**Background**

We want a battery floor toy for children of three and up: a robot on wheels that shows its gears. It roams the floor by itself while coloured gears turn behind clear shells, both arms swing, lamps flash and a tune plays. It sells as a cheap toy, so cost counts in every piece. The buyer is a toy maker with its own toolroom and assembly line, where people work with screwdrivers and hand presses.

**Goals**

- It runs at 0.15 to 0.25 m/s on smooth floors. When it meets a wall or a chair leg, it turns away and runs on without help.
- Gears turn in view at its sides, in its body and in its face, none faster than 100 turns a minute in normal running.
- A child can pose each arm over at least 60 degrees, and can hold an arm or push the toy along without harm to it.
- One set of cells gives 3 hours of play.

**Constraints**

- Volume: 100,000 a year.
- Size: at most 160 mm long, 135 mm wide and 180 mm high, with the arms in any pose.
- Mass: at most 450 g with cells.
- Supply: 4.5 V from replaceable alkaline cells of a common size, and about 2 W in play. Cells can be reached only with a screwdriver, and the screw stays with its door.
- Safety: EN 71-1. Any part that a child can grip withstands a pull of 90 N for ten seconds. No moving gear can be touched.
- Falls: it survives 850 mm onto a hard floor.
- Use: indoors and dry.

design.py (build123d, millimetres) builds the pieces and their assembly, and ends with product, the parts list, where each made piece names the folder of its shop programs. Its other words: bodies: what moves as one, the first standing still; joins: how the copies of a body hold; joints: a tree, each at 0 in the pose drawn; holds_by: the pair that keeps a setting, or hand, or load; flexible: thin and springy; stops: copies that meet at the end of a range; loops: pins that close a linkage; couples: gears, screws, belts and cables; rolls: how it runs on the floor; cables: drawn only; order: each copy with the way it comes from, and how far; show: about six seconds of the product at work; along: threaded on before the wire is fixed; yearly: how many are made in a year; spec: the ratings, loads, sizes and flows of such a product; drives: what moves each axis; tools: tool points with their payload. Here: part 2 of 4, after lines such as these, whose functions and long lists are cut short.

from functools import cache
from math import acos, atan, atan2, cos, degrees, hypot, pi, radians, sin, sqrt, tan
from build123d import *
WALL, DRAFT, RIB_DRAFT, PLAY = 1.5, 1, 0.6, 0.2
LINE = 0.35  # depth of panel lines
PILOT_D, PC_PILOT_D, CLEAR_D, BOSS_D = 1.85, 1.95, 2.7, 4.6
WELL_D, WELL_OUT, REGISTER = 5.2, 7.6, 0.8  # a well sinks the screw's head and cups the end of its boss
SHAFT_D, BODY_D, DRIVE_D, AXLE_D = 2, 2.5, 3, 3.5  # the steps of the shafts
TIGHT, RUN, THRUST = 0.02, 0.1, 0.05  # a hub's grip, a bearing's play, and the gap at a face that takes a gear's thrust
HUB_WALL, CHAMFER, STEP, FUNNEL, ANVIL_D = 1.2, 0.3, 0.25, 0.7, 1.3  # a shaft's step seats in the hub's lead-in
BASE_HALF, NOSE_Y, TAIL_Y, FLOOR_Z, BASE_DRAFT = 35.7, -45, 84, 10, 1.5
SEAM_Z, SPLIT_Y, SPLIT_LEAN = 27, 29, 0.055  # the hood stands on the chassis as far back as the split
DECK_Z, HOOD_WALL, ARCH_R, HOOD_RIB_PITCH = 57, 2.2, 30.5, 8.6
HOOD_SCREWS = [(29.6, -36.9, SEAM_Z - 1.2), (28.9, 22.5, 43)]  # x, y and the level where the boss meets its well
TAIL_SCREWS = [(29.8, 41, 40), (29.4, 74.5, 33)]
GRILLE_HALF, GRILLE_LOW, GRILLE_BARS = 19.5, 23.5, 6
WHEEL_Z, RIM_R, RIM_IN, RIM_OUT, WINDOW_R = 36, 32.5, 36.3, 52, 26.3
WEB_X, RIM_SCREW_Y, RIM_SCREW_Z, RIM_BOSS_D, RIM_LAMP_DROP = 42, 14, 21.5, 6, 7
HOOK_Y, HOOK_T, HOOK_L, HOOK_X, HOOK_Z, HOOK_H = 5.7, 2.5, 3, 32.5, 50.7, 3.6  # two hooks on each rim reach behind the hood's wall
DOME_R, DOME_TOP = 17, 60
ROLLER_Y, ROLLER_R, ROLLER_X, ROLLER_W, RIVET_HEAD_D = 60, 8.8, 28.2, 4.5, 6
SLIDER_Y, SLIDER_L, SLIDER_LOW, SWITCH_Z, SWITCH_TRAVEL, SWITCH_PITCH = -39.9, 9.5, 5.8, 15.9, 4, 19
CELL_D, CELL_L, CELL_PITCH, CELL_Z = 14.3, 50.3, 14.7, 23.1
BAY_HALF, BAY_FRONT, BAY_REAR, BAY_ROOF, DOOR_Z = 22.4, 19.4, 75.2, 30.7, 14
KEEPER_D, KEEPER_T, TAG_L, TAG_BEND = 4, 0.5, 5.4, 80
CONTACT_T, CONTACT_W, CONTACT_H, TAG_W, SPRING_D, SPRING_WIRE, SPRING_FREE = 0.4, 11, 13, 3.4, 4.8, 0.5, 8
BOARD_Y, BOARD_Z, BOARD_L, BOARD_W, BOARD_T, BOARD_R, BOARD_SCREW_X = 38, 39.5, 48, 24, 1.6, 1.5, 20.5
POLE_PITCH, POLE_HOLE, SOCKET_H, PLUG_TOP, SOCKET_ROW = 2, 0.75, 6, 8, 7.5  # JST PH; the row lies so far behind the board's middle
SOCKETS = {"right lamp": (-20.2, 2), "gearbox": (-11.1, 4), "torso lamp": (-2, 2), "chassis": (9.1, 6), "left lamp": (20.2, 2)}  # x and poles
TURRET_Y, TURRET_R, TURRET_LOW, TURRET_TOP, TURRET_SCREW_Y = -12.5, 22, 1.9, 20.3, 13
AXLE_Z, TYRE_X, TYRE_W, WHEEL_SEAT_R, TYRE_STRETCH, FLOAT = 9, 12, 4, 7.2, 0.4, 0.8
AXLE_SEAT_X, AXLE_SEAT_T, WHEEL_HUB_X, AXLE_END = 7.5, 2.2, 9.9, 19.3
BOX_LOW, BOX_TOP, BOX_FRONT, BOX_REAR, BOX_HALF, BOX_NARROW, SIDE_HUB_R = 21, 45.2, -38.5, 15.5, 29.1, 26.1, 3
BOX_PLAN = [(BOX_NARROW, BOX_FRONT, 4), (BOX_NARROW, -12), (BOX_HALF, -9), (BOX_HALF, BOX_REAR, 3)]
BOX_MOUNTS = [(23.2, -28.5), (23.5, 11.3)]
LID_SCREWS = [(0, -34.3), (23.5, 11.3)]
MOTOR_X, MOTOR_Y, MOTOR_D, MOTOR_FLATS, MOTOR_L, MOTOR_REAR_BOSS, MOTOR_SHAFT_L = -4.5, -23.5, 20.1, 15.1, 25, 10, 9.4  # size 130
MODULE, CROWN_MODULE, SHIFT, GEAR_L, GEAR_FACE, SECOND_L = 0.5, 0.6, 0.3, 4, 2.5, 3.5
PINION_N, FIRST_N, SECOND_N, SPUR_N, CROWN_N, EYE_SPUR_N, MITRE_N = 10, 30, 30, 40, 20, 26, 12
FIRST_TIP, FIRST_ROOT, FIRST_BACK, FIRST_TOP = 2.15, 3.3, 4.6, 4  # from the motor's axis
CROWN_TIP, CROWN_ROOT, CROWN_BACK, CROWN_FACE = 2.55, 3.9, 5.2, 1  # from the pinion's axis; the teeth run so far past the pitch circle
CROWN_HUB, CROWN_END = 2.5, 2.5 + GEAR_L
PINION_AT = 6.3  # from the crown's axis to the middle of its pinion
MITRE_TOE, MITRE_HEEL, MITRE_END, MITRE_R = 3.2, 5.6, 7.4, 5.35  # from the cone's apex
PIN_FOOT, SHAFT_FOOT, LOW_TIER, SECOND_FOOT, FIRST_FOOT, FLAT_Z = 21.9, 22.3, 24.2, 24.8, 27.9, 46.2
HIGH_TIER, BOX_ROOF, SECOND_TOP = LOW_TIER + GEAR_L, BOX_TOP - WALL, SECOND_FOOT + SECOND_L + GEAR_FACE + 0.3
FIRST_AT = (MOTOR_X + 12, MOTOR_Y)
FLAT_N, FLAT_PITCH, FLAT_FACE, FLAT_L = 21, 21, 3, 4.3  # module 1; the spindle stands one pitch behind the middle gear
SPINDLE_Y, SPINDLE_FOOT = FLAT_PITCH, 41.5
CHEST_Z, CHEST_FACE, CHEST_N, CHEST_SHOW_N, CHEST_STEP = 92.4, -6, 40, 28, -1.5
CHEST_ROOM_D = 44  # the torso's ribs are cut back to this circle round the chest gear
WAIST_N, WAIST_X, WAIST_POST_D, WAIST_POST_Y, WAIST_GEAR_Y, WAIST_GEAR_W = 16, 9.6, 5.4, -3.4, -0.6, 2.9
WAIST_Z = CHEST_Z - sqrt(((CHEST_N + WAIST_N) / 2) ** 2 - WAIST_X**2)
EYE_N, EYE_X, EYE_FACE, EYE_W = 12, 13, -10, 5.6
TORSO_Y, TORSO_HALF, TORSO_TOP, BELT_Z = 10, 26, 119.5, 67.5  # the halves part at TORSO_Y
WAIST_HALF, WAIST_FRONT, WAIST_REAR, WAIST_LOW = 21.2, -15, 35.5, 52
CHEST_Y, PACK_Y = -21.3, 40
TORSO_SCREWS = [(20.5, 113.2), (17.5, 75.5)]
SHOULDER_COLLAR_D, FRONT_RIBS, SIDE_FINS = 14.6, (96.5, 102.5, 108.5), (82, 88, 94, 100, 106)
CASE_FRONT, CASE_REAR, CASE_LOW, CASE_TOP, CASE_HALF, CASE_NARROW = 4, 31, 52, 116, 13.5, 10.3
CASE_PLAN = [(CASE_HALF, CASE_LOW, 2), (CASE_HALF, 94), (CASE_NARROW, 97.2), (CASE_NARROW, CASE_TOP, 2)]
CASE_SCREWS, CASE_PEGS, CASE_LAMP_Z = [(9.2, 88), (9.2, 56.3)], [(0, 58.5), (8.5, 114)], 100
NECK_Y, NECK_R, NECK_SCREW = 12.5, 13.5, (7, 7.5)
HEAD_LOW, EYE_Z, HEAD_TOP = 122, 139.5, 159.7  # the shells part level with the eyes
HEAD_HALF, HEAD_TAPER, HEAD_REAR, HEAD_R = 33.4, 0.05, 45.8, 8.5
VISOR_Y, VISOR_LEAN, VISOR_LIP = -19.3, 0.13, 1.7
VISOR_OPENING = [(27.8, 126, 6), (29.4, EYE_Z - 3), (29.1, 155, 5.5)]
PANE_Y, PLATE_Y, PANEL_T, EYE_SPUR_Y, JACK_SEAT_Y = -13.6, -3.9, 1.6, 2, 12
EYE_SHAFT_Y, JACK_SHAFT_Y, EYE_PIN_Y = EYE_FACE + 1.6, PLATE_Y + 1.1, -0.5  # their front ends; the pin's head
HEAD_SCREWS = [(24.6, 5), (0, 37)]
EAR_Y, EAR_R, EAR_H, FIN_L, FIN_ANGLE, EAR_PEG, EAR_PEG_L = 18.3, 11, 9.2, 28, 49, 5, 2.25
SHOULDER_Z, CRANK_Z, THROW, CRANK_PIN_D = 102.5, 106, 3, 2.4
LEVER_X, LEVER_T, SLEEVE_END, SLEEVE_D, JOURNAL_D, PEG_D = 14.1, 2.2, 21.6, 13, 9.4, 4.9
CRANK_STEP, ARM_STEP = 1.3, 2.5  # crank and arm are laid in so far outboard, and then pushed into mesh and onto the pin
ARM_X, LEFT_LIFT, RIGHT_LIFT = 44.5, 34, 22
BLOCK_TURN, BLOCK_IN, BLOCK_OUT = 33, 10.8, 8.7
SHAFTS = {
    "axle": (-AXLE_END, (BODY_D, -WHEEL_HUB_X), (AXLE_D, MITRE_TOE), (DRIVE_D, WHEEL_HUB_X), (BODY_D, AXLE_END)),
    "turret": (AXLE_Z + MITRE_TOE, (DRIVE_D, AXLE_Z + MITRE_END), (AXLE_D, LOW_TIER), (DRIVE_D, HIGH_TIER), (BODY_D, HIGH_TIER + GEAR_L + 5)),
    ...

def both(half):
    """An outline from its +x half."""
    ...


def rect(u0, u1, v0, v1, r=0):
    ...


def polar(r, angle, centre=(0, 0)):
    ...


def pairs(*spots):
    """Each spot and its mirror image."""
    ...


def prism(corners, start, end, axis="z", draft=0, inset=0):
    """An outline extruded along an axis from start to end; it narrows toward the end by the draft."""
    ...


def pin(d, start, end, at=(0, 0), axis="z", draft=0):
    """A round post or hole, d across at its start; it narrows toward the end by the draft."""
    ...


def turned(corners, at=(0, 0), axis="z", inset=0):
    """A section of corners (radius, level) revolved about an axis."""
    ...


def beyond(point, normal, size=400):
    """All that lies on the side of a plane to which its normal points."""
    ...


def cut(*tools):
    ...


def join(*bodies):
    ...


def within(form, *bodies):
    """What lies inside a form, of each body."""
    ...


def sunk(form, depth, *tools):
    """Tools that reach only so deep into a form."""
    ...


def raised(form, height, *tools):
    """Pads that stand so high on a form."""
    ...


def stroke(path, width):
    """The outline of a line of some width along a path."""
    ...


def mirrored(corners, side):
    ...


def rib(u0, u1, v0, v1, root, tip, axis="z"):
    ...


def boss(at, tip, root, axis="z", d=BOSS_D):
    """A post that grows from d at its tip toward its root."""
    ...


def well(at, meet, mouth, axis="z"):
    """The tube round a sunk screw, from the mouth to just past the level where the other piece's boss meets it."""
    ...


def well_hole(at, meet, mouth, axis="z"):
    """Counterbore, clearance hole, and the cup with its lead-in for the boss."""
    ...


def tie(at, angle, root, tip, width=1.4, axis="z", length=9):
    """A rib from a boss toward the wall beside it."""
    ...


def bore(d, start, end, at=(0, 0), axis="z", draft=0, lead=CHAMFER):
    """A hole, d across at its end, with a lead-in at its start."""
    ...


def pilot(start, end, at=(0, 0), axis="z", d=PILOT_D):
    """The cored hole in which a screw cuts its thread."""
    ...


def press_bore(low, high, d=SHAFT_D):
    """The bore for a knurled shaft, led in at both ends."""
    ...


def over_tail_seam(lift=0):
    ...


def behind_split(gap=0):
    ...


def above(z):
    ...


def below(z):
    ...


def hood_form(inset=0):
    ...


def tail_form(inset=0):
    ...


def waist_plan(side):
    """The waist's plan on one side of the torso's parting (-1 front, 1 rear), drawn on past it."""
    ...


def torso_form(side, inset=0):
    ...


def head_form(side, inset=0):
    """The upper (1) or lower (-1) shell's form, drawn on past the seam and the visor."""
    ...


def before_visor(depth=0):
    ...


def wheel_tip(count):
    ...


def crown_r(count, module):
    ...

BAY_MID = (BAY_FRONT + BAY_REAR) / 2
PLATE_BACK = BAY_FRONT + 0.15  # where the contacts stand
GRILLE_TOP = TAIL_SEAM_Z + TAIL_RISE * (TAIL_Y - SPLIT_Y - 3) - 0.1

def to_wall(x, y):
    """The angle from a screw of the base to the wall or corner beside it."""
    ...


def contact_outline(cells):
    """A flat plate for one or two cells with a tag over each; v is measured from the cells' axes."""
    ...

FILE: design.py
CONTACT_HOLES = {1: (1, (0, BAY_ROOF - CELL_Z + TAG_L - 1.6)), 2: (2, (CELL_PITCH / 2, 0))}  # diameter and place: for the lead; for the plating rack


def contact_blank(cells):
    d, at = CONTACT_HOLES[cells]
    return prism(contact_outline(cells), 0, CONTACT_T) - pin(d, 0, CONTACT_T, at)


def contact(cells):
    """The tags are pushed through the bay's roof and bent over it."""
    blank, start, run = contact_blank(cells), BAY_ROOF - CELL_Z + WALL - PLAY, 1.5 * CONTACT_T * radians(TAG_BEND)
    bend = Axis((0, start, -CONTACT_T), (-1, 0, 0))
    with BuildPart() as plate:
        add(blank - beyond((0, start, 0), (0, 1, 0)))
        revolve(plate.faces().group_by(Axis.Y)[-1], bend, TAG_BEND)
        join(*[tip.moved(Pos(0, -run, 0)).rotate(bend, TAG_BEND) for tip in within(beyond((0, start + run, 0), (0, 1, 0)), blank)])
    return plate.part


def make_end_contact():
    return contact(1)


def make_bridge_contact():
    return contact(2)


SPRING_FITTED = 2 * (BAY_MID - PLATE_BACK - CONTACT_T) - CELL_L


def make_cell_spring():
    with BuildPart() as spring:
        add(pin(SPRING_D, 0, SPRING_FITTED))
        cut(pin(SPRING_D - 2 * SPRING_WIRE, 0, SPRING_FITTED))
    return spring.part


def poles(count):
    return [(k - (count - 1) / 2) * POLE_PITCH for k in range(count)]


def make_board():
    with BuildPart() as board:
        with BuildSketch():
            RectangleRounded(BOARD_L, BOARD_W, BOARD_R)
            with Locations((-BOARD_SCREW_X, 0), (BOARD_SCREW_X, 0)):
                Circle(CLEAR_D / 2, mode=Mode.SUBTRACT)
            with Locations(*[(x + u, SOCKET_ROW) for x, count in SOCKETS.values() for u in poles(count)]):
                Circle(POLE_HOLE / 2, mode=Mode.SUBTRACT)
        extrude(amount=BOARD_T)
    return board.part


def make_slider():
    floor = FLOOR_Z + WALL + 0.1
    with BuildPart() as slider:
        add(prism(rect(-SLIDER_L / 2, SLIDER_L / 2, -1.8, 1.8, 0.8), floor, SLIDER_LOW, draft=DRAFT))
        fillet(slider.faces().sort_by(Axis.Z)[0].edges(), 0.5)
        join(prism(rect(-SLIDER_L / 2, SLIDER_L / 2, -2.55, 2.55, 0.8), floor, floor + 1.2), prism(rect(-3.2, 3.2, -2, 2, 0.8), floor + 1.2, SWITCH_Z - PLAY))
        socket = rect(-1.35, 1.35, -0.9, 0.9)  # free on the switch's lever
        cut(prism(socket, SWITCH_Z - 4.3, SWITCH_Z - 1.5), prism(socket, SWITCH_Z - 1.5, SWITCH_Z, draft=-8))
    return slider.part


def make_grille():
    """z points rearward from the inner flange; y is the height above the floor."""
    pitch = (2 * GRILLE_HALF - 1.2) / (GRILLE_BARS + 1)
    with BuildPart() as grille:
        join(prism(rect(-GRILLE_HALF, GRILLE_HALF, GRILLE_LOW, GRILLE_TOP), 0, 3), prism(rect(-GRILLE_HALF - 1.5, GRILLE_HALF + 1.5, GRILLE_LOW - 1.5, GRILLE_TOP), 0, 1))
        with BuildSketch():
            with Locations((0, (GRILLE_LOW + GRILLE_TOP) / 2)), GridLocations(pitch, 0, GRILLE_BARS + 1, 1):
                RectangleRounded(pitch - 1.3, GRILLE_TOP - GRILLE_LOW - 2.2, 0.5)
        extrude(amount=3, mode=Mode.SUBTRACT)
    return grille.part


def make_roller():
    r, head, floor = AXLE_D / 2 + RUN, RIVET_HEAD_D / 2 + PLAY, ROLLER_W - 0.7
    with BuildPart() as roller:
        add(turned([(r, 0), (r + 1.5, 0), (r + 1.8, 2.2), (ROLLER_R - 1.7, 2.2), (ROLLER_R - 1.5, 0.2), (ROLLER_R - 0.1, 0.2, 0.6), (ROLLER_R, ROLLER_W - 1.3), (ROLLER_R - 0.1, ROLLER_W, 1),
                    (head + 0.2, ROLLER_W), (head, floor), (r + CHAMFER, floor), (r, floor - CHAMFER)]))
    return roller.part


def waist_gap(side):
    return prism(waist_plan(side), 45, 70, draft=-DRAFT / 2, inset=-0.1)


def hood_opening():
    """The deck's opening round the waist, open to the rear."""
    half = WAIST_HALF + 0.25
    return prism(both([(half + 0.3, 45), (half, TORSO_Y), (half - 0.45, WAIST_FRONT - 0.25, 12.2)]), DECK_Z - HOOD_WALL - 0.5, DECK_Z + 1)


def hub_notch(side):
    """Open downward, for the rim's hooks, the wheel gear's shaft and the lamp's leads."""
    half = HOOK_Y + HOOK_T + 0.4
    return prism(both([(half + 1.5, SEAM_Z - 1), (half, HOOK_Z + HOOK_H + 0.4, 0.4)]), side * (BASE_HALF - 3.5), side * (BASE_HALF + 1.5), "x")


def make_hood():
    smile = lambda x: 38 + 5 * (x / 30) ** 2
    face = both([*[(x, smile(x)) for x in (2, 6, 10, 14.5, 19, 23.5, 28.5)], (30.5, DECK_Z + 3)])
    panels = [prism(mirrored([(6.4, 36), (18.8, 36), (18, 53.4), (15.5, 54.3), (7.2, 52)], s), NOSE_Y - 4, 0, "y") for s in (1, -1)]
    ribs = [prism([(x - 0.6, SEAM_Z - 1), (x + 0.6, SEAM_Z - 1), (x + 0.45, smile(x) - 0.3), (x - 0.45, smile(x) - 0.3)], NOSE_Y - 3, NOSE_Y + 6, "y") for x in [k * HOOD_RIB_PITCH for k in range(-3, 4)]]
    with BuildPart() as hood:
        add(hood_form())
        brow = prism(face, NOSE_Y - 3, WAIST_FRONT - 4, "y")
        cut(*sunk(hood_form, 0.3, brow))
        cut(*sunk(hood_form, 0.7, brow.cut(*panels)))
        join(*raised(hood_form, 0.45, *ribs))
        wall = BASE_HALF - (DECK_Z - SEAM_Z) * tan(radians(BASE_DRAFT))
        for s in (1, -1):  # the arches behind the rims
            add(pin(2 * ARCH_R, s * (wall - 2), s * BASE_HALF, (0, WHEEL_Z), "x") & prism(mirrored([(wall - 1.75, DECK_Z - 0.8), (wall - 0.03, DECK_Z - 0.8), (wall - 0.3, 68), (wall - 1.5, 68)], s), -40, 40, "y"))
        cut(hood_form(HOOD_WALL), below(SEAM_Z), behind_split(-0.1))
        join(*within(hood_form(0.9), *[b for x, y, z in pairs(*HOOD_SCREWS) for b in (boss((x, y), z, DECK_Z), tie((x, y), to_wall(x, y), DECK_Z, max(z, SEAM_Z) + 1.5, 4.3 if y < 0 else 1.4))]))
        # the frame under the deck's edge, which carries the torso
        low, roof = FLAT_Z + FLAT_L + 0.2, DECK_Z - HOOD_WALL + 0.3
        ways = both([(WAIST_HALF + 1.9, SPLIT_Y + 5), (WAIST_HALF + 1.9, WAIST_FRONT - 1.9, 13.9)])
        inside = prism(ways, low, roof, draft=RIB_DRAFT)
        ties = [tie((x, y), 180 * (x > 0), roof, low - 5, 1.6, length=abs(x) - WAIST_HALF - 2.6) for x, y, _ in pairs(HOOD_SCREWS[1])]
        join(*[s for body in within(hood_form(0.9) - behind_split(-0.1), prism(ways, roof, low, draft=RIB_DRAFT, inset=-1.8), *ties) for s in (body - inside).solids()])
        cut(hood_opening(), hub_notch(1), hub_notch(-1), *[pilot(z, z + (15 if y < 0 else 12), (x, y), d=PC_PILOT_D) for x, y, z in pairs(*HOOD_SCREWS)])
    return hood.part


def make_tail():
    steps = [(46, 15.4), (56.5, 14.6), (67, 13.8)]
    with BuildPart() as tail:
        add(tail_form() & over_tail_seam() & behind_split())
        cut(*sunk(tail_form, LINE, prism(both([(16.3, SPLIT_Y), (12.6, TAIL_Y - 2.5)]), 38, 70)))
        cut(*sunk(tail_form, LINE + 0.3, *[prism(rect(-half + 0.4, half - 0.4, y - 0.35, y + 0.35), 40, 70) for y, half in steps]))
        scoops = [prism(mirrored([(x - 5, y - 0.5, 0.5), (x, y - 4.6), (38, y - 4.6), (38, y + 4.6), (x, y + 4.6), (x - 5, y + 3, 0.5)], s), 38, 70) & prism([(y - 3.9, z, 3.7), (y + 3.9, z, 3.7), (y + 4.4, 71), (y - 4.4, 71)], -40, 40, "x")
                  for x, y, z in ((33.6, 43, 49.5), (33.2, 54, 45.8), (32.6, 65, 42)) for s in (1, -1)]
        cut(*sunk(tail_form, 0.55, *scoops))
        cut(tail_form(WALL + 0.15) - (above(DECK_Z - HOOD_WALL) - beyond((0, SPLIT_Y + 3.3, DECK_Z), (0, 1, -0.02))))
        join(*within(tail_form(0.9), *[b for x, y, z in pairs(*TAIL_SCREWS) for b in (boss((x, y), z, 62), tie((x, y), 180 * (x < 0), 62, max(z + 1.5, 37)))]))
        cut(waist_gap(1), *[pilot(z, z + (13 if y < 50 else 8), (x, y)) for x, y, z in pairs(*TAIL_SCREWS)])
    return tail.part


def hook_ear(side):
    return mirrored(rect(HOOK_Y + HOOK_T - 0.15, HOOK_Y + HOOK_T + HOOK_L, HOOK_Z - WHEEL_Z, HOOK_Z - WHEEL_Z + HOOK_H), side)


def make_rim():
    """z is the distance from the robot's middle, y is up."""
    r, web = RIM_R, WEB_X + WALL
    lamp = (0, -RIM_LAMP_DROP)
    with BuildPart() as rim:
        add(turned([(0, WEB_X), (WINDOW_R + 1.2, WEB_X), (WINDOW_R + 1.4, RIM_OUT - WALL), (r - 1.8, RIM_OUT - WALL, 2.9), (r - WALL, RIM_IN), (r, RIM_IN), (r - 0.3, RIM_OUT, 5), (WINDOW_R, RIM_OUT, 0.4), (WINDOW_R - 0.2, web), (0, web)]))
        join(pin(5.4, WEB_X - 1, WEB_X, lamp), boss((0, 0), WEB_X - 1.5, WEB_X, d=5.4), *[pin(RIM_BOSS_D + 2.4, WEB_X - REGISTER, WEB_X, (x, RIM_SCREW_Z - WHEEL_Z)) for x in (-RIM_SCREW_Y, RIM_SCREW_Y)])
        with BuildSketch(Plane.XY.offset(WEB_X)):  # windows in the web
            Circle(23.5)
            Circle(8, mode=Mode.SUBTRACT)
            with Locations((0, -15 - 6)):
                Rectangle(50, 30, mode=Mode.SUBTRACT)
            with Locations((HOOK_Y + HOOK_T / 2, 13), (-HOOK_Y - HOOK_T / 2, 13)):
                Rectangle(HOOK_T + 0.1, 26, mode=Mode.SUBTRACT)
        extrude(amount=WALL, mode=Mode.SUBTRACT)
        # each hook stands on a rib that runs out to the tread
        low, high, tip = HOOK_Z - WHEEL_Z, HOOK_Z - WHEEL_Z + HOOK_H, HOOK_X - 2
        flank = [(3, WEB_X), (low, RIM_IN + 0.5), (r, RIM_IN + 0.5), (r, RIM_OUT), (3, RIM_OUT)]
        room = turned([(0, tip), (r - 0.8, tip), (r - 1, RIM_OUT - 0.8, 4), (WINDOW_R + 0.6, RIM_OUT - 0.8), (WINDOW_R + 0.6, WEB_X), (0, WEB_X)])
        for s in (1, -1):
            slab = rib(s * HOOK_Y, s * (HOOK_Y + WALL), 0, r + 1, RIM_OUT, tip)
            join(*within(room, slab & prism(flank, -r, r, "x")), prism(mirrored(rect(HOOK_Y + 0.15, HOOK_Y + HOOK_T - 0.1, low, high), s), tip, WEB_X, draft=-RIB_DRAFT), prism(hook_ear(s), tip, HOOK_X))
            cut(prism(hook_ear(s), HOOK_X, web + 0.1, draft=-RIB_DRAFT))
        cut(bore(BODY_D + 3 * RUN, WEB_X - 1.5, web), pin(3.1, WEB_X - 1, web, lamp),
            *[t for x in (-RIM_SCREW_Y, RIM_SCREW_Y) for t in (pin(CLEAR_D, WEB_X, web, (x, RIM_SCREW_Z - WHEEL_Z)), pin(RIM_BOSS_D + 0.3, WEB_X, WEB_X - 1, (x, RIM_SCREW_Z - WHEEL_Z), draft=-15))])
    return rim.part


def make_dome():
    """A flat window on a skirt, and a dome of lenses."""
    r, flat, foot = WINDOW_R - 0.1, RIM_OUT - 0.3, RIM_OUT + 0.8
    ball, hollow = [((DOME_R - 2) ** 2 + rise**2) / (2 * rise) for rise in (DOME_TOP - foot, DOME_TOP - flat)]
    centre = DOME_TOP - ball
    with BuildPart() as dome:
        with BuildSketch(Plane.XZ):
            with BuildLine():
                Polyline((DOME_R - 2, foot), (DOME_R - 0.2, foot), (DOME_R, flat), (r, flat), (r - 0.2, WEB_X + WALL), (r - 1.3, WEB_X + WALL), (r - 1.5, flat - 1.4), (DOME_R - 2, flat - 1.4))
                RadiusArc((DOME_R - 2, flat - 1.4), (0, DOME_TOP - 1.4), -hollow)
                Line((0, DOME_TOP - 1.4), (0, DOME_TOP))
                RadiusArc((0, DOME_TOP), (DOME_R - 2, foot), ball)
            make_face()
        revolve(axis=Axis.Z)
        lens = turned([(0, -0.5), (2.25, -0.5), (2.2, -0.1), (0.9, 0.5), (0, 0.5)])
        join(*[Pos(0, 0, centre) * Rot(0, 0, 360 * (k + ring / 2) / count) * Rot(0, 14.3 * ring, 0) * Pos(0, 0, ball) * lens for ring, count in enumerate((1, 6, 12, 17)) for k in range(count)])
    return dome.part


# ---------------------------------------------------------------- turret and gearbox

AXLE_BORES = {1: DRIVE_D + 1.5 * RUN, -1: AXLE_D + 1.5 * RUN}


def axle_seats(root):
    return [prism(mirrored(rect(AXLE_SEAT_X, AXLE_SEAT_X + AXLE_SEAT_T, -4.5, 4.5), s), AXLE_Z, root, draft=-RIB_DRAFT) for s in (1, -1)]


def axle_bore(side):
    return pin(AXLE_BORES[side], 0, side * WHEEL_HUB_X, (0, AXLE_Z), "x")


def make_turret_cup():
    r, roof, thrust, slot = TURRET_R, TURRET_TOP - WALL, AXLE_Z + MITRE_END + THRUST, AXLE_BORES[-1] / 2
    middle = AXLE_SEAT_X + AXLE_SEAT_T / 2
    gaps = {1: PLAY, -1: PLAY + FLOAT * (AXLE_END + middle) / (2 * middle)}
    with BuildPart() as cup:
        add(turned([(0, BOX_LOW - THRUST), (4.2, BOX_LOW - THRUST), (4.5, TURRET_TOP), (r + 1.8, TURRET_TOP), (r + 1.8, roof), (r + 0.15, roof), (r, AXLE_Z), (r - 1.3, AXLE_Z), (r - 1.5, roof), (3.3, roof), (3.2, thrust), (0, thrust)]))
        join(*axle_seats(roof + 0.5), *[boss((0, y), AXLE_Z - REGISTER, roof + 0.5) for y in (-TURRET_SCREW_Y, TURRET_SCREW_Y)])
        # in a fall the axle's ends land on these saddles, and each wheel is then borne on both sides
        join(*[prism(mirrored(rect(TYRE_X + TYRE_W + 1, r - 1, -1, 1), s), AXLE_Z + BODY_D / 2 + gap, roof + 0.5, draft=-RIB_DRAFT) for s, gap in gaps.items()])
        cut(bore(AXLE_D + RUN, BOX_LOW - THRUST, thrust), axle_bore(1), *[pilot(AXLE_Z - 1, roof, (0, y)) for y in (-TURRET_SCREW_Y, TURRET_SCREW_Y)],
            prism(rect(-slot, slot, AXLE_Z - 3, AXLE_Z + slot + FLOAT, slot - 0.05), -WHEEL_HUB_X, 0, "x"),  # the slotted seat lets one wheel float,
            prism(rect(-TYRE_X - TYRE_W - 0.7, 1.8 - TYRE_X, -5, 5, 1), roof, TURRET_TOP))  # and the window gives it room
    return cup.part


def make_turret_cover():
    r, floor = TURRET_R, TURRET_LOW + 1.4
    spots = [(0, y) for y in (-TURRET_SCREW_Y, TURRET_SCREW_Y)]
    with BuildPart() as cover:
        add(turned([(0, TURRET_LOW), (r - 0.2, TURRET_LOW, 2.5), (r, AXLE_Z), (r - 1.3, AXLE_Z), (r - 1.55, floor, 1.1), (0, floor)]))
        join(*axle_seats(floor - 0.5), *[well(at, AXLE_Z - REGISTER, floor - 0.5) for at in spots])
        cut(axle_bore(1), axle_bore(-1), *[well_hole(at, AXLE_Z - REGISTER, TURRET_LOW) for at in spots],
            *[prism(mirrored(rect(TYRE_X - 1.8, TYRE_X + TYRE_W + 0.7, -8.2, 8.2, 1), s), TURRET_LOW, floor + 0.1) for s in (1, -1)])
    return cover.part


def make_drive_wheel():
    """z is the distance from the turret's middle."""
    hub, end, r = BODY_D / 2 + HUB_WALL + 0.2, TYRE_X + TYRE_W, WHEEL_SEAT_R
    with BuildPart() as wheel:
        add(turned([(0, WHEEL_HUB_X), (hub, WHEEL_HUB_X), (hub + 0.1, TYRE_X - 1.2), (r + 0.9, TYRE_X - 1.2), (r + 0.9, TYRE_X), (r + 0.03, TYRE_X), (r - 0.03, end), (r - 1.2, end), (r - 1.4, TYRE_X + 0.3), (hub + 0.1, TYRE_X + 0.3), (hub, end), (0, end)]))
        cut(press_bore(WHEEL_HUB_X, end, BODY_D))
    return wheel.part


def make_tyre():
    """As moulded: the wheel stretches its bore by 6%."""
    with BuildPart() as tyre:
        add(turned([(WHEEL_SEAT_R - TYRE_STRETCH, TYRE_X), (AXLE_Z, TYRE_X, 0.8), (AXLE_Z, TYRE_X + TYRE_W, 0.8), (WHEEL_SEAT_R - TYRE_STRETCH, TYRE_X + TYRE_W)]))
    return tyre.part

def apex(a, b, ra, rb):
    """The point at ra from a and rb from b, to the right of the way from a to b."""
    gap = hypot(b[0] - a[0], b[1] - a[1])
    return polar(ra, degrees(atan2(b[1] - a[1], b[0] - a[0]) - acos((ra**2 + gap**2 - rb**2) / (2 * ra * gap))), a)


TURRET_AT, BRANCH_AT, SPINDLE_AT = (0, TURRET_Y), (0, 0), (0, SPINDLE_Y)
SECOND_AT = apex(FIRST_AT, TURRET_AT, (PINION_N + SECOND_N) * MODULE / 2, (PINION_N + SPUR_N) * MODULE / 2)
SIDE_AT = [(FLAT_PITCH, 0), (-FLAT_PITCH, 0)]
MOTOR_END = MOTOR_X - MOTOR_L - PLAY


def motor_outline(more=0):
    return (Face(Wire.make_circle(MOTOR_D / 2 + more)) & Face.make_rect(30, MOTOR_FLATS + 2 * more)).faces()[0]


def motor_room():
    """The can, whose end stands through the wall, and the front boss, which the lid holds down against the teeth's force."""
    return [prism(Pos(MOTOR_Y, WHEEL_Z) * motor_outline(THRUST), MOTOR_END, MOTOR_X + 0.1, "x"), pin(6.15, MOTOR_X, MOTOR_X + 3, (MOTOR_Y, WHEEL_Z), "x")]


def motor_stop(inset=0):
    """The pocket outside the wall, whose far side rises behind the motor's end."""
    return prism(rect(MOTOR_END - WALL, 1 - BOX_NARROW + inset, MOTOR_Y - 4.5, MOTOR_Y + 4.5), WHEEL_Z - MOTOR_REAR_BOSS / 2 - PLAY, BOX_LOW + inset, draft=RIB_DRAFT, inset=inset)


@cache
def box_form(side, inset=0):
    """The gearbox's base (-1) or lid (1); the room inside runs on past the parting."""
    past = 1 if inset else 0
    with BuildPart() as form:
        add(prism(both(BOX_PLAN), WHEEL_Z - side * past, (BOX_TOP - inset if side > 0 else BOX_LOW + inset), draft=DRAFT, inset=inset))
        if side > 0:
            add(prism([(BOX_FRONT - 0.3, 20), (BOX_FRONT + 0.3, BOX_TOP + 0.01, 6), (30, BOX_TOP + 0.01), (30, 20)], -40, 40, "x", inset=inset), mode=Mode.INTERSECT)
    return form.part


def side_hubs(side):
    return [pin(2 * SIDE_HUB_R, s * (BOX_HALF - 1), s * (BOX_HALF + WALL), (0, WHEEL_Z), "x") - (below if side > 0 else above)(WHEEL_Z) for s in (1, -1)]


def side_bores():
    return [pin(BODY_D + RUN, s * (BOX_HALF - 3), s * (BOX_HALF + 2), (0, WHEEL_Z), "x") for s in (1, -1)]


def make_gearbox_base():
    """The gear pins are pressed into it, and deep sockets hold the shafts upright for the lid. Under each shaft a hole lets an anvil reach its foot."""
    floor = BOX_LOW + WALL
    pins, sockets = {FIRST_AT: FIRST_FOOT - THRUST, SECOND_AT: SECOND_FOOT - THRUST}, {at: HIGH_TIER - PLAY for at in (BRANCH_AT, *SIDE_AT)}
    spur_room = pin(2 * wheel_tip(SPUR_N) + 0.5, LOW_TIER, HIGH_TIER, TURRET_AT, draft=-RIB_DRAFT)
    with BuildPart() as base:
        add(box_form(-1))
        cut(box_form(-1, WALL))
        join(*(motor_stop() - motor_stop(WALL) - box_form(-1)).solids())
        join(*side_hubs(-1), *[boss(at, top, floor - 0.5) for at, top in pins.items()], *[boss(at, top, floor - 0.5) - spur_room for at, top in sockets.items()], boss(TURRET_AT, LOW_TIER - RUN, floor - 0.5, d=AXLE_D + 3),
             rib(-15, -13.4, MOTOR_Y - 11.5, MOTOR_Y + 11.5, floor - 0.5, WHEEL_Z - 2), rib(MOTOR_X + 0.1, MOTOR_X + 1.6, MOTOR_Y - 8, MOTOR_Y - 3.5, floor - 0.5, WHEEL_Z),
             *[boss(at, BOX_LOW - REGISTER, BOX_LOW + 0.5) for at in pairs(*BOX_MOUNTS)])
        join(*within(prism(both(BOX_PLAN), BOX_LOW + 0.5, WHEEL_Z + 2, inset=0.6), *[boss(at, WHEEL_Z + REGISTER, floor - 0.5) for at in pairs(*LID_SCREWS)],
                     *[b for at in pairs(BOX_MOUNTS[0]) for b in (boss(at, 28.8, floor - 0.5), tie(at, 180 * (at[0] < 0), floor - 0.5, 28.3, 3.6))],
                     *[tie(at, 90 if at[0] else -90, floor - 0.5, WHEEL_Z - 0.5, 2.6) for at in pairs(*LID_SCREWS)]))
        cut(*motor_room(), *side_bores(), *[bore(SHAFT_D - TIGHT, top, PIN_FOOT, at, lead=0.2) for at, top in pins.items()], bore(AXLE_D + RUN, LOW_TIER - RUN, BOX_LOW, TURRET_AT),
            *[t for at, top in sockets.items() for t in (bore(SHAFT_D + RUN, top, SHAFT_FOOT, at, draft=RIB_DRAFT), pin(ANVIL_D, BOX_LOW, floor, at))],
            *[pilot(BOX_LOW - 1, 27.6, at) for at in pairs(*BOX_MOUNTS)], *[pilot(WHEEL_Z + 1, 28.8 if at[0] else 24, at) for at in pairs(*LID_SCREWS)])
    return base.part


LID_LAMP = (-26, BOX_TOP + 2.3)  # the flange's y and the axis's z
LEAD_D, LEAD_FORK = 0.9, (-21, -17.5)  # 28 AWG; the fork keeps the lamp's leads from the flat gear


def lid_screw_notch():
    return prism(both([(WELL_D / 2, WHEEL_Z + REGISTER + WALL), (WELL_D / 2 + 0.2, BOX_TOP + 1)]), BOX_FRONT - 1, LID_SCREWS[0][1], "y")


def make_gearbox_lid():
    """Funnels find the pins and shafts. Over the turret shaft a hole lets an anvil reach its end."""
    meet, first, second, tier = WHEEL_Z + REGISTER, WHEEL_Z + FIRST_TOP + PLAY, WHEEL_Z - 1.2, HIGH_TIER + GEAR_L + 0.3
    bearings, wide, turret_end = [BRANCH_AT, *SIDE_AT], BODY_D + 3, SHAFTS["turret"][-1][1] + 0.5
    # beside the first gear only half of the second pin's boss goes on down, to keep its gear in place
    keeper = boss(SECOND_AT, SECOND_TOP + PLAY, BOX_ROOF + 0.5, d=wide) - pin(2 * crown_r(FIRST_N, MODULE) + 2, 0, second, FIRST_AT, draft=RIB_DRAFT) - pin(SHAFT_D + 2 * FUNNEL + 0.2, second, SECOND_TOP, SECOND_AT, draft=-RIB_DRAFT)
    with BuildPart() as lid:
        add(box_form(1))
        cut(box_form(1, WALL))
        join(*within(box_form(1, 0.5), *[well(at, meet, BOX_TOP) for at in pairs(*LID_SCREWS)], *[tie(at, 90 - 50 * at[0] / abs(at[0]), BOX_TOP, meet - 0.3, 7.2) for at in pairs(LID_SCREWS[1])],
                     rib(-15, -13.4, MOTOR_Y - 12, MOTOR_Y + 12, BOX_ROOF + 0.5, WHEEL_Z + 0.5),
                     rib(MOTOR_X + 0.1, MOTOR_X + 1.6, MOTOR_Y - 7, MOTOR_Y + 7, BOX_ROOF + 0.5, WHEEL_Z)))
        join(*side_hubs(1), boss(FIRST_AT, first, BOX_ROOF + 0.5), keeper, *[boss(at, tier, BOX_ROOF + 0.5, d=wide) for at in (TURRET_AT, BRANCH_AT)], *[boss(at, FLAT_Z - PLAY, BOX_TOP - 0.5, d=wide) for at in bearings])
        # the ear with the spindle's foot bearing, and the lamp's saddle
        join(prism(both([(6, BOX_REAR - 1), (3.2, SPINDLE_Y + 3.2, 3)]), WHEEL_Z, WHEEL_Z + WALL), boss(SPINDLE_AT, FLAT_Z - PLAY, WHEEL_Z + 1, d=5), tie((0, BOX_REAR - 1), 90, WHEEL_Z + 1, BOX_TOP - 1, length=5),
             prism(rect(-3.2, 3.2, LID_LAMP[0] - 3, LID_LAMP[0]), BOX_TOP - 0.5, LID_LAMP[1]),
             *[pin(1.8, BOX_TOP - 0.5, BOX_TOP + 2.8, (LEAD_FORK[0], LEAD_FORK[1] + s * (LEAD_D + 1.8) / 2), draft=RIB_DRAFT) for s in (1, -1)])
        cut(*motor_room(), *side_bores(), *[well_hole(at, meet, BOX_TOP + 1) for at in pairs(*LID_SCREWS)], lid_screw_notch(),
            *[bore(SHAFT_D + RUN / 2, z, BOX_ROOF + 0.3, at, draft=RIB_DRAFT, lead=FUNNEL) for at, z in ((FIRST_AT, first), (SECOND_AT, second))],
            *[bore(BODY_D + RUN, tier, z, at, draft=RIB_DRAFT, lead=FUNNEL) for at, z in ((TURRET_AT, turret_end), (BRANCH_AT, FLAT_Z))], pin(BODY_D - 0.2, turret_end, FLAT_Z, TURRET_AT, draft=RIB_DRAFT),
            *[bore(BODY_D + RUN, BOX_ROOF, FLAT_Z, at) for at in SIDE_AT], bore(SHAFT_D + RUN, FLAT_Z - PLAY, WHEEL_Z, SPINDLE_AT, draft=RIB_DRAFT, lead=FUNNEL),
            pin(3.1, LID_LAMP[0] + 1, LID_LAMP[0] - 4, (0, LID_LAMP[1]), "y"))
    return lid.part


# ---------------------------------------------------------------- inner case and torso

@cache
def case_form(side, inset=0):
    """The case's front (-1) or rear (1) half; the halves part along the spindle."""
    end = CASE_FRONT + inset if side < 0 else CASE_REAR - inset
    return prism(both(CASE_PLAN), SPINDLE_Y - side * bool(inset), end, "y", RIB_DRAFT, inset)


def case_bores():
    """The spindle passes the floor freely: the gearbox bears its foot."""
    return [pin(BODY_D + RUN, CASE_LOW + 3, CASE_TOP + 1, SPINDLE_AT), pin(BODY_D + 1.4, CASE_LOW - 1, CASE_LOW + 3, SPINDLE_AT), pin(BODY_D + RUN, -CASE_HALF, CASE_HALF, (SPINDLE_Y, CRANK_Z), "x")]


def case_half(side):
    """Shell, the rib under the lowest pinion, and the crank bearings. Only the rear half takes the cranks' thrust and backs their crowns where they mesh."""
    end, low = (CASE_FRONT if side < 0 else CASE_REAR) - side * 1, CHEST_Z - PINION_AT - GEAR_L / 2 - PLAY
    ribs = [(CROWN_END + THRUST + CRANK_STEP * (side < 0), -2.5, 2.5), *[(CROWN_BACK + 0.15, 5, 6.3)] * (side > 0)]  # inner face, and lower and upper face from the crank's axis
    lead_in = lambda s, x: beyond((s * (x + CHAMFER), SPINDLE_Y, CRANK_Z), (-s, -side, 0))
    with BuildPart() as half:
        add(case_form(side))
        cut(case_form(side, WALL))
        join(*within(case_form(side, 0.6), prism(rect(-4.5, 4.5, low - 1.5, low), SPINDLE_Y, end, "y", -RIB_DRAFT),
                     *[prism(mirrored(rect(x, CASE_NARROW, CRANK_Z + z0, CRANK_Z + z1), s), SPINDLE_Y, end, "y", -RIB_DRAFT) - lead_in(s, x) for x, z0, z1 in ribs for s in (1, -1)]))
        cut(*case_bores())
    return half.part


WAIST_AT = pairs((WAIST_X, WAIST_Z))


def make_case_front():
    tip, thrust = WAIST_POST_Y, SPINDLE_Y - CROWN_END - THRUST
    with BuildPart() as case:
        add(case_half(-1))
        join(boss((0, CHEST_Z), thrust, CASE_FRONT + 1, "y", 5.2),
             *within(prism(both(CASE_PLAN), CASE_FRONT + 0.5, SPINDLE_Y + 2, "y", inset=0.6), *[b for at in pairs(*CASE_SCREWS) for b in (boss(at, SPINDLE_Y + REGISTER, CASE_FRONT, "y"), tie(at, 90 - (90 if at[1] > WAIST_Z else 135) * at[0] / abs(at[0]), CASE_FRONT, SPINDLE_Y - 0.5, 4.2, "y"))]))
        join(*[pin(d, y, CASE_FRONT + 0.5, at, "y", -RIB_DRAFT) for at in WAIST_AT for d, y in ((WAIST_POST_D, tip), (WAIST_POST_D + 1.8, WAIST_GEAR_Y + WAIST_GEAR_W + PLAY))])  # stepped posts for the waist gears; their ends place the case in the torso
        cut(*[pin(WAIST_POST_D - 2.3, tip, CASE_FRONT, at, "y", RIB_DRAFT) for at in WAIST_AT],
            bore(BODY_D + RUN, thrust, CASE_FRONT, (0, CHEST_Z), "y"), *[pilot(SPINDLE_Y + 1, CASE_FRONT + 2, at, "y") for at in pairs(*CASE_SCREWS)])
    return case.part


CASE_WIRE_Z = CASE_LAMP_Z - 8


def make_case_rear():
    meet = SPINDLE_Y + REGISTER
    with BuildPart() as case:
        add(case_half(1))
        join(*within(case_form(1, 0.4), *[well(at, meet, CASE_REAR, "y") for at in pairs(*CASE_SCREWS)]))
        cut(*[well_hole(at, meet, CASE_REAR + 1, "y") for at in pairs(*CASE_SCREWS)], pin(3.1, CASE_REAR - 2, CASE_REAR + 1, (0, CASE_LAMP_Z), "y"), pin(4, CASE_REAR - 2, CASE_REAR + 1, (0, CASE_WIRE_Z), "y"))
    return case.part


COLLAR_END = ARM_X - BLOCK_IN - 0.3


def neck_hole(side):
    r = NECK_R + PLAY
    hole = pin(2 * r, TORSO_TOP - 2.5, TORSO_TOP + 1, (0, NECK_Y))
    if side > 0:  # straight back from the parting, with a notch for the neck's key
        hole = hole.fuse(prism(both([(r + 0.05, TORSO_Y - 1), (r, NECK_Y)]), TORSO_TOP - 2.5, TORSO_TOP + 1), prism(rect(-1.2, 1.2, NECK_Y, NECK_Y + r + 1.6), TORSO_TOP - 2.5, TORSO_TOP + 1))
    return hole


def collar_bores():
    return [pin(JOURNAL_D + 0.5, s * SLEEVE_END, s * (COLLAR_END + 1), (TORSO_Y, SHOULDER_Z), "x", -RIB_DRAFT) for s in (1, -1)]


def shoulder_levels(side):
    return FRONT_RIBS if side < 0 else SIDE_FINS[-2:]


def sleeve_ribs(side):
    """The inner bearings of the shoulders, on the levers' sleeves, and the webs that tie them to the wall.
    The front ones stop short of the chest gear and leave the sleeve room to slide; the rear webs take its thrust."""
    x, low, end = (19.8, SHOULDER_Z - 1, CHEST_Y) if side < 0 else (17.6, SHOULDER_Z - 9, PACK_Y)
    r, thrust = SLEEVE_D / 2 + 0.25, SLEEVE_END + PLAY
    room = [(0, 0), (r, 0), (r, thrust), (JOURNAL_D / 2 + 0.7, thrust), (JOURNAL_D / 2 + 0.3, thrust + 0.5), (0, thrust + 0.5)]
    ribs = []
    for s in (1, -1):
        webs = [prism(mirrored(rect(x + 1.2, TORSO_HALF, z - 0.7, z + 0.7), s), TORSO_Y - (r + PLAY) * (side < 0), end, "y", -RIB_DRAFT) for z in shoulder_levels(side)]
        bodies = within(torso_form(side, 0.7), prism(mirrored(rect(x, x + WALL, low, TORSO_SCREWS[0][1]), s), TORSO_Y, end, "y", -RIB_DRAFT), *webs)
        if side < 0:
            bodies = [body - pin(CHEST_ROOM_D, TORSO_Y, CHEST_Y, (0, CHEST_Z), "y", RIB_DRAFT) for body in bodies]
        ribs += [solid for body in bodies for solid in (body - turned([(q, s * level) for q, level in room], (TORSO_Y, SHOULDER_Z), "x")).solids()]
    return ribs


def collar_gussets(side):
    # The shoulder's ribs, in line with the webs. They run out along the collar to bear a pull on the arm
    wall, reach = TORSO_HALF - 1.2, TORSO_Y + side * 17
    plan = [(wall, TORSO_Y), (COLLAR_END - 0.9, TORSO_Y), (COLLAR_END - 1.1, TORSO_Y + side * 6.5, 1), (wall, reach)]
    return [prism(mirrored(plan, s), z - 1, z + 1) & prism(rect(-40, 40, z - 0.92, z + 0.92), TORSO_Y, reach, "y", RIB_DRAFT) for z in shoulder_levels(side) for s in (1, -1)]


def torso_half(side):
    """Shell, shoulder collars, and the two ribs between which the hood's deck slides."""
    far = beyond((0, TORSO_Y, 0), (0, -side, 0))
    end = WAIST_FRONT - 3 if side < 0 else SPLIT_Y - 2
    lean = abs(end - TORSO_Y) * tan(radians(RIB_DRAFT))
    r = SHOULDER_COLLAR_D / 2
    collar = [(0, TORSO_HALF - 1.2), (r + 1.6, TORSO_HALF - 1.2), (r + 1.6, TORSO_HALF - 0.9), (r, TORSO_HALF + 0.9, 1.5), (r, COLLAR_END, 0.4), (0, COLLAR_END)]
    with BuildPart() as half:
        add(torso_form(side))
        join(*[turned([(c[0], s * c[1], *c[2:]) for c in collar], (TORSO_Y, SHOULDER_Z), "x") for s in (1, -1)])
        join(*collar_gussets(side))
        flange = prism(waist_plan(side), WAIST_LOW - 1, DECK_Z + 3, inset=-1.4)
        join(*within(flange, *[prism([(TORSO_Y - side, low), (end, low + lean), (end, high - lean), (TORSO_Y - side, high)], -30, 30, "x") for low, high in ((WAIST_LOW, DECK_Z - HOOD_WALL - 0.15), (DECK_Z + 0.05, DECK_Z + 2.2))]))
        cut(torso_form(side, WALL), far, beyond((0, TORSO_Y - side, WAIST_LOW), (0, side * tan(radians(RIB_DRAFT)), -1)))
        join(*sleeve_ribs(side))
        cut(neck_hole(side), *collar_bores())
    return half.part


def make_torso_front():
    form = lambda inset: torso_form(-1, inset)
    keeper = WAIST_GEAR_Y - 0.35
    plate = [(9.5, 72.5), (11, 82), (8.2, 85), (12.6, 108.6), (19, 110)]
    vent = [(10.9, 89.4), (14.2, 87), (18.2, 105.6), (14.3, 106.8)]
    lines = [prism(stroke(both(plate[::-1]), 0.9), CHEST_Y - 2, -4, "y"), *[prism(mirrored(vent, s), CHEST_Y - 2, -4, "y", inset=-0.4) - prism(mirrored(vent, s), CHEST_Y - 2, -4, "y", inset=0.4) for s in (1, -1)]]
    with BuildPart() as torso:
        add(torso_half(-1))
        join(*raised(form, 0.5, *lines, turned([(2.6, CHEST_Y - 2), (3.6, CHEST_Y - 2), (3.6, CHEST_Y + 4), (2.6, CHEST_Y + 4)], (0, 86), "y")),
             prism(both([(4.3, DECK_Z + 0.5), (4.3, 62.5, 4.2)]), WAIST_FRONT + 0.5, WAIST_FRONT - 0.9, "y", 3))  # the buckle
        join(*within(form(0.7), *[b for at in pairs(*TORSO_SCREWS) for b in (boss(at, TORSO_Y + REGISTER, CHEST_Y, "y"), tie(at, 90 - (90 if at[1] < 100 else 60) * at[0] / abs(at[0]), CHEST_Y, TORSO_Y - 0.5, 2, "y"))],
                     *[boss(at, CASE_FRONT - 0.1, CHEST_Y, "y", 2.8) for at in pairs(*CASE_PEGS)],
                     *[boss(at, keeper, CHEST_Y, "y", WAIST_POST_D + 2.6) - bore(WAIST_POST_D - 0.15, keeper, CHEST_Y, at, "y", RIB_DRAFT, 0.5) for at in WAIST_AT]))  # tubes take the case's posts, and keep the waist gears on them
        cut(*[pilot(TORSO_Y + 1, -2 if at[1] > SHOULDER_Z else -5, at, "y", PC_PILOT_D) for at in pairs(*TORSO_SCREWS)])
    return torso.part


def make_torso_rear():
    form = lambda inset: torso_form(1, inset)
    meet = TORSO_Y + REGISTER
    fins = [prism([(TORSO_Y + 0.01, z - 0.9), (31, z - 0.55, 0.5), (31, z + 0.55, 0.5), (TORSO_Y + 0.01, z + 0.9)], s * 18, s * 30, "x") for z in SIDE_FINS for s in (1, -1)]
    rings = [turned([(r - 1, PACK_Y - 0.7), (r, PACK_Y - 0.7), (r - 0.1, PACK_Y + 0.7), (r - 0.9, PACK_Y + 0.7)], (0, z), "y") for r, z in ((6, CASE_LAMP_Z), (3.5, 89))]
    with BuildPart() as torso:
        add(torso_half(1))
        join(*raised(form, 0.7, *fins), *rings, *[pin(5, PACK_Y - 0.7, PACK_Y + 0.6, at, "y", 10) for at in pairs(CASE_SCREWS[0])])
        join(*within(form(0.5), *[b for at in pairs(*TORSO_SCREWS) for b in (well(at, meet, PACK_Y, "y"), tie(at, 90 - (35 if at[1] > SHOULDER_Z else 100) * at[0] / abs(at[0]), PACK_Y, meet - 0.3, 7.1, "y"))]))
        # hollow pegs that enter the case's upper screw wells, and two pads behind its foot
        join(*[turned([(1.4, CASE_REAR - 3), (WELL_D / 2 - 0.25, CASE_REAR - 3), (WELL_D / 2 - 0.05, CASE_REAR - 2.4), (WELL_D / 2, CASE_REAR + 0.1), (3, CASE_REAR + 0.1), (3.1, PACK_Y - 1), (1.25, PACK_Y - 1)], at, "y") for at in pairs(CASE_SCREWS[0])],
             *[boss(at, CASE_REAR + 0.1, WAIST_REAR - 1, "y", 2.8) for at in pairs((8, 62.5))])
        cut(*collar_bores(), *[well_hole(at, meet, PACK_Y + 2, "y") for at in pairs(*TORSO_SCREWS)])
    return torso.part


def make_neck():
    low, r = CASE_TOP + PLAY, NECK_R
    with BuildPart() as neck:
        add(turned([(0, HEAD_LOW), (r - 0.1, HEAD_LOW), (r, low + 1.3), (r + 1.6, low + 1.3), (r + 1.6, low), (r - WALL, low), (r - WALL - 0.1, HEAD_LOW - WALL), (0, HEAD_LOW - WALL)]))
        spots = [(x, y - NECK_Y) for x, y in pairs(NECK_SCREW)]
        join(prism(rect(-1, 1, r - 0.5, r + 1.4), low + 1, TORSO_TOP), *[b for at in spots for b in (boss(at, low, HEAD_LOW - 1), boss(at, HEAD_LOW + WALL, HEAD_LOW - 0.5))])
        # two lugs straddle the case, and key the head to it until the torso is shut
        join(*[rib(s * (CASE_NARROW + 0.05), s * (r - 0.7), -1, 1, HEAD_LOW - 1, CASE_TOP - 3) - beyond((s * CASE_NARROW, 0, CASE_TOP - 2), (-s, 0, -1)) for s in (1, -1)])
        cut(pin(BODY_D + 1.4, low, HEAD_LOW, (0, SPINDLE_Y - NECK_Y)), *[pilot(HEAD_LOW + 2, low, at) for at in spots])
    return neck.part


# ---------------------------------------------------------------- head

EAR_X = HEAD_HALF - HEAD_TAPER * (EAR_Y - VISOR_Y) + 0.05
FRAME_T = 2.2


def on_ear(side):
    return Pos(side * EAR_X, EAR_Y, EYE_Z) * Rot(0, 0, side * degrees(atan(HEAD_TAPER)))


def visor_opening():
    return prism(both(VISOR_OPENING), VISOR_Y + 4.3, VISOR_Y - 6, "y", -DRAFT)


def frame_back(side):
    """All that lies ahead of the back of the visor's frame."""
    return beyond((0, VISOR_Y + FRAME_T, EYE_Z), (0, -1, 0.02 if side > 0 else -VISOR_LEAN))


def ear_notches():
    half = EAR_PEG / 2 + 0.12
    return [on_ear(s) * prism(rect(-half, half, -half, half), s, -s * 2.6, "x") for s in (1, -1)]


def panel_outline(less):
    """The outline of the pane and of the eye plate, just inside the shells."""
    half = HEAD_HALF - WALL - less
    return both([(half - 1.75, HEAD_LOW + WALL + 0.25, HEAD_R - WALL), (half, EYE_Z), (half - 0.35, HEAD_TOP - WALL - 1.5 * less + 0.1, HEAD_R - WALL)])


def head_shell(side):
    far, end = (below if side > 0 else above)(EYE_Z), HEAD_TOP if side > 0 else HEAD_LOW
    clip = head_form(side, 0.7)
    with BuildPart() as shell:
        add(head_form(side) - before_visor() - far)
        front = shell.faces().filter_by(GeomType.PLANE).sort_by(Axis.Y)[0]
        fillet([e for e in front.edges() if abs(e.center().Z - EYE_Z) > 0.1], VISOR_LIP)
        cut(visor_opening())
        front = shell.faces().filter_by(GeomType.PLANE).filter_by(lambda f: f.normal_at().Y < -0.9).sort_by(Axis.Y)[0]
        inside = prism(both(VISOR_OPENING), VISOR_Y + 5, VISOR_Y - 6, "y", inset=-0.5)
        fillet([e for e in front.edges() if inside.is_inside(e @ 0.5) and inside.is_inside(e @ 0) and inside.is_inside(e @ 1)], 1.2)
        cut(head_form(side, WALL) - frame_back(side))
        # ribs on both sides of the pane and of the eye plate
        for y, inset in ((PANE_Y, 1.0), (PLATE_Y, 1.6)):
            room = prism(panel_outline(inset), y - 4, y + 5, "y", inset=1.3)
            slabs = [prism(rect(-40, 40, a, a + 0.95), EYE_Z, end, draft=-0.5) for a in (y - 1.2, y + PANEL_T + 0.25)]
            join(*[s for slab in within(clip, *slabs) for s in (slab - room).solids()])
        join(*within(clip, prism(rect(-3.5, 3.5, JACK_SEAT_Y, SPINDLE_Y - CROWN_END - THRUST), EYE_Z, end, draft=-RIB_DRAFT)))
        gussets = [prism(mirrored([(EAR_X, EYE_Z), (EAR_X - 3.5, EYE_Z), (EAR_X - 12, end), (EAR_X, end)], s), y - 1, y + 1, "y") & prism(rect(-40, 40, y - 0.5, y + 0.5), EYE_Z, end, draft=-0.5)
                   for s in (1, -1) for y in (EAR_Y - 5.8, EAR_Y + 5.8)]  # beside the ears' washers
        join(*within(clip, *gussets))
        cut(pin(BODY_D + RUN, JACK_SEAT_Y - 1, SPINDLE_Y - 5, (0, EYE_Z), "y"), *ear_notches(), *[pin(31, EYE_FACE, PLATE_Y, at, "y") for at in pairs((EYE_X, EYE_Z))])
    return shell.part


def make_head_top():
    form = lambda inset: head_form(1, inset)
    line = [(29.6, 14), (30.1, 4), (29, 2.5), (29.3, -2), (30.5, -3.5), (30.7, -8), (22, -8.5)]
    with BuildPart() as head:
        add(head_shell(1))
        cut(*sunk(form, LINE, prism(stroke(both(line), 0.6), EYE_Z + 9, HEAD_TOP + 1), *[prism(mirrored(stroke([(29.3, y), (26, y + 1.5)], 1.1), s), EYE_Z + 7, HEAD_TOP) for y in (33, 35.6) for s in (1, -1)]))
        join(*within(form(0.7), *[boss(at, EYE_Z - REGISTER, HEAD_TOP) for at in pairs(*HEAD_SCREWS)]))
        cut(*[pilot(EYE_Z - 1, EYE_Z + (15 if x else 13), (x, y)) for x, y in pairs(*HEAD_SCREWS)])
    return head.part


def make_head_bottom():
    meet = EYE_Z - REGISTER
    chin, cheek = both([(16, HEAD_LOW + 2), (15.6, 125.8), (14.2, 127.3)]), [(29.6, EYE_Z), (28.5, EYE_Z - 1.6), (28.2, 135), (27, 130.5), (25.4, 126.6), (28.6, 128), (30.6, EYE_Z)]
    with BuildPart() as head:
        add(head_shell(-1))
        join(*within(frame_back(-1) - before_visor(0.6), *[prism(tab, VISOR_Y + 5, VISOR_Y, "y", DRAFT) for tab in (chin, cheek, mirrored(cheek, -1))]))  # the steps inside the visor's frame
        cut(*sunk(lambda inset: head_form(-1, inset), LINE, *[prism(mirrored(rect(NECK_R + 2, 40, TORSO_Y, TORSO_Y + 0.7), s), HEAD_LOW - 1, EYE_Z - 6, draft=RIB_DRAFT) for s in (1, -1)]))  # the panel line under each ear
        join(*within(head_form(-1, 0.6), *[well(at, meet, HEAD_LOW) for at in pairs(*HEAD_SCREWS)]), *[boss(at, HEAD_LOW + 2 * WALL, HEAD_LOW + 1, d=WELL_OUT) for at in pairs(NECK_SCREW)],
             boss(SPINDLE_AT, EYE_Z - PINION_AT - GEAR_L / 2 - 0.4, HEAD_LOW + 1, d=5.2),
             *[prism(mirrored(stroke([(NECK_SCREW[0] + 3, NECK_SCREW[1]), HEAD_SCREWS[0]], 1.2), s), HEAD_LOW + 1, HEAD_LOW + 6, draft=RIB_DRAFT) for s in (1, -1)])
        cut(*[well_hole(at, meet, HEAD_LOW - 1) for at in pairs(*HEAD_SCREWS)], bore(BODY_D + RUN, HEAD_LOW, EYE_Z - PINION_AT - GEAR_L / 2, SPINDLE_AT, draft=RIB_DRAFT),
            *[t for at in pairs(NECK_SCREW) for t in (pin(CLEAR_D, HEAD_LOW, HEAD_LOW + 4, at), pin(BOSS_D + 0.2, HEAD_LOW + WALL, HEAD_LOW - 0.1, at, draft=-8))])
    return head.part


def make_pane():
    with BuildPart() as pane:
        add(prism(panel_outline(0.6), 0, PANEL_T, "y"))
    return pane.part


def make_eye_plate():
    """With the bearings of both eyes and of the jack shaft."""
    seats = {(EYE_X, EYE_Z): EYE_SPUR_Y - PLAY, (0, EYE_Z): EYE_SPUR_Y - PLAY, (-EYE_X, EYE_Z): EYE_PIN_Y - PLAY}
    with BuildPart() as plate:
        add(prism(panel_outline(1.1), 0, PANEL_T, "y"))
        join(*[boss(at, y - PLATE_Y, 1, "y", 5) for at, y in seats.items()])
        cut(*[bore((BODY_D if at[0] else SHAFT_D) + RUN, y - PLATE_Y, -1 if at[0] else 0.9, at, "y") for at, y in seats.items()])
    return plate.part


def ear_hub(inset=0):
    r, top = EAR_R - inset, EAR_H - 0.6 - inset
    return turned([(0, -2.5 - inset), (r + 0.1, -2.5 - inset), (r - 0.9, top, 7.2 - inset), (0, top)], axis="x")


def make_left_ear():
    """X points out of the head's side."""
    fin = [polar(r, FIN_ANGLE + a) + (rounding,) for r, a, rounding in ((EAR_R - 0.6, -72, 0), (FIN_L + 7, 0, 2.7), (EAR_R - 0.6, 72, 0), (4, 180, 0))]
    cap = [polar(r, a + turn) for turn in (0, 90, 180, 270) for r, a in ((8.2, -22), (8.6, 0), (8.2, 22), (6.6, 28), (6.7, 45), (6.6, 62))]
    with BuildPart() as ear:
        add(prism(fin, 0, 3, "x", 3))
        fillet(ear.faces().sort_by(Axis.X)[-1].edges(), 0.7)
        cut(prism(fin[:1] + [fin[1][:2] + (2.9,)] + fin[2:], 2.3, 3.1, "x", inset=2))
        join(*within(prism(fin, 0, 4, "x", inset=1.5), *[prism(stroke([polar(9, FIN_ANGLE + 65, polar(r, FIN_ANGLE)), polar(9, FIN_ANGLE + 245, polar(r, FIN_ANGLE))], 1), 2, 2.7, "x") for r in (14.5, 18, 21.5)]))
        add(ear_hub())
        join(*raised(ear_hub, 0.45, prism(cap, 3, EAR_H + 1, "x")), pin(9.4, EAR_H - 1.2, EAR_H + 0.2, axis="x", draft=10))
        cut(ear_hub(WALL), beyond((0, 0, 0), (-1, 0, 0)))
        join(prism(rect(-EAR_PEG / 2, EAR_PEG / 2, -EAR_PEG / 2, EAR_PEG / 2, 1), -EAR_PEG_L, EAR_H - 1.8, "x", -RIB_DRAFT))
        cut(pilot(-EAR_PEG_L, EAR_H - 2, axis="x"))
    return ear.part


def make_right_ear():
    with BuildPart() as ear:
        add(mirror(make_left_ear(), Plane.YZ, mode=Mode.PRIVATE))
    return ear.part
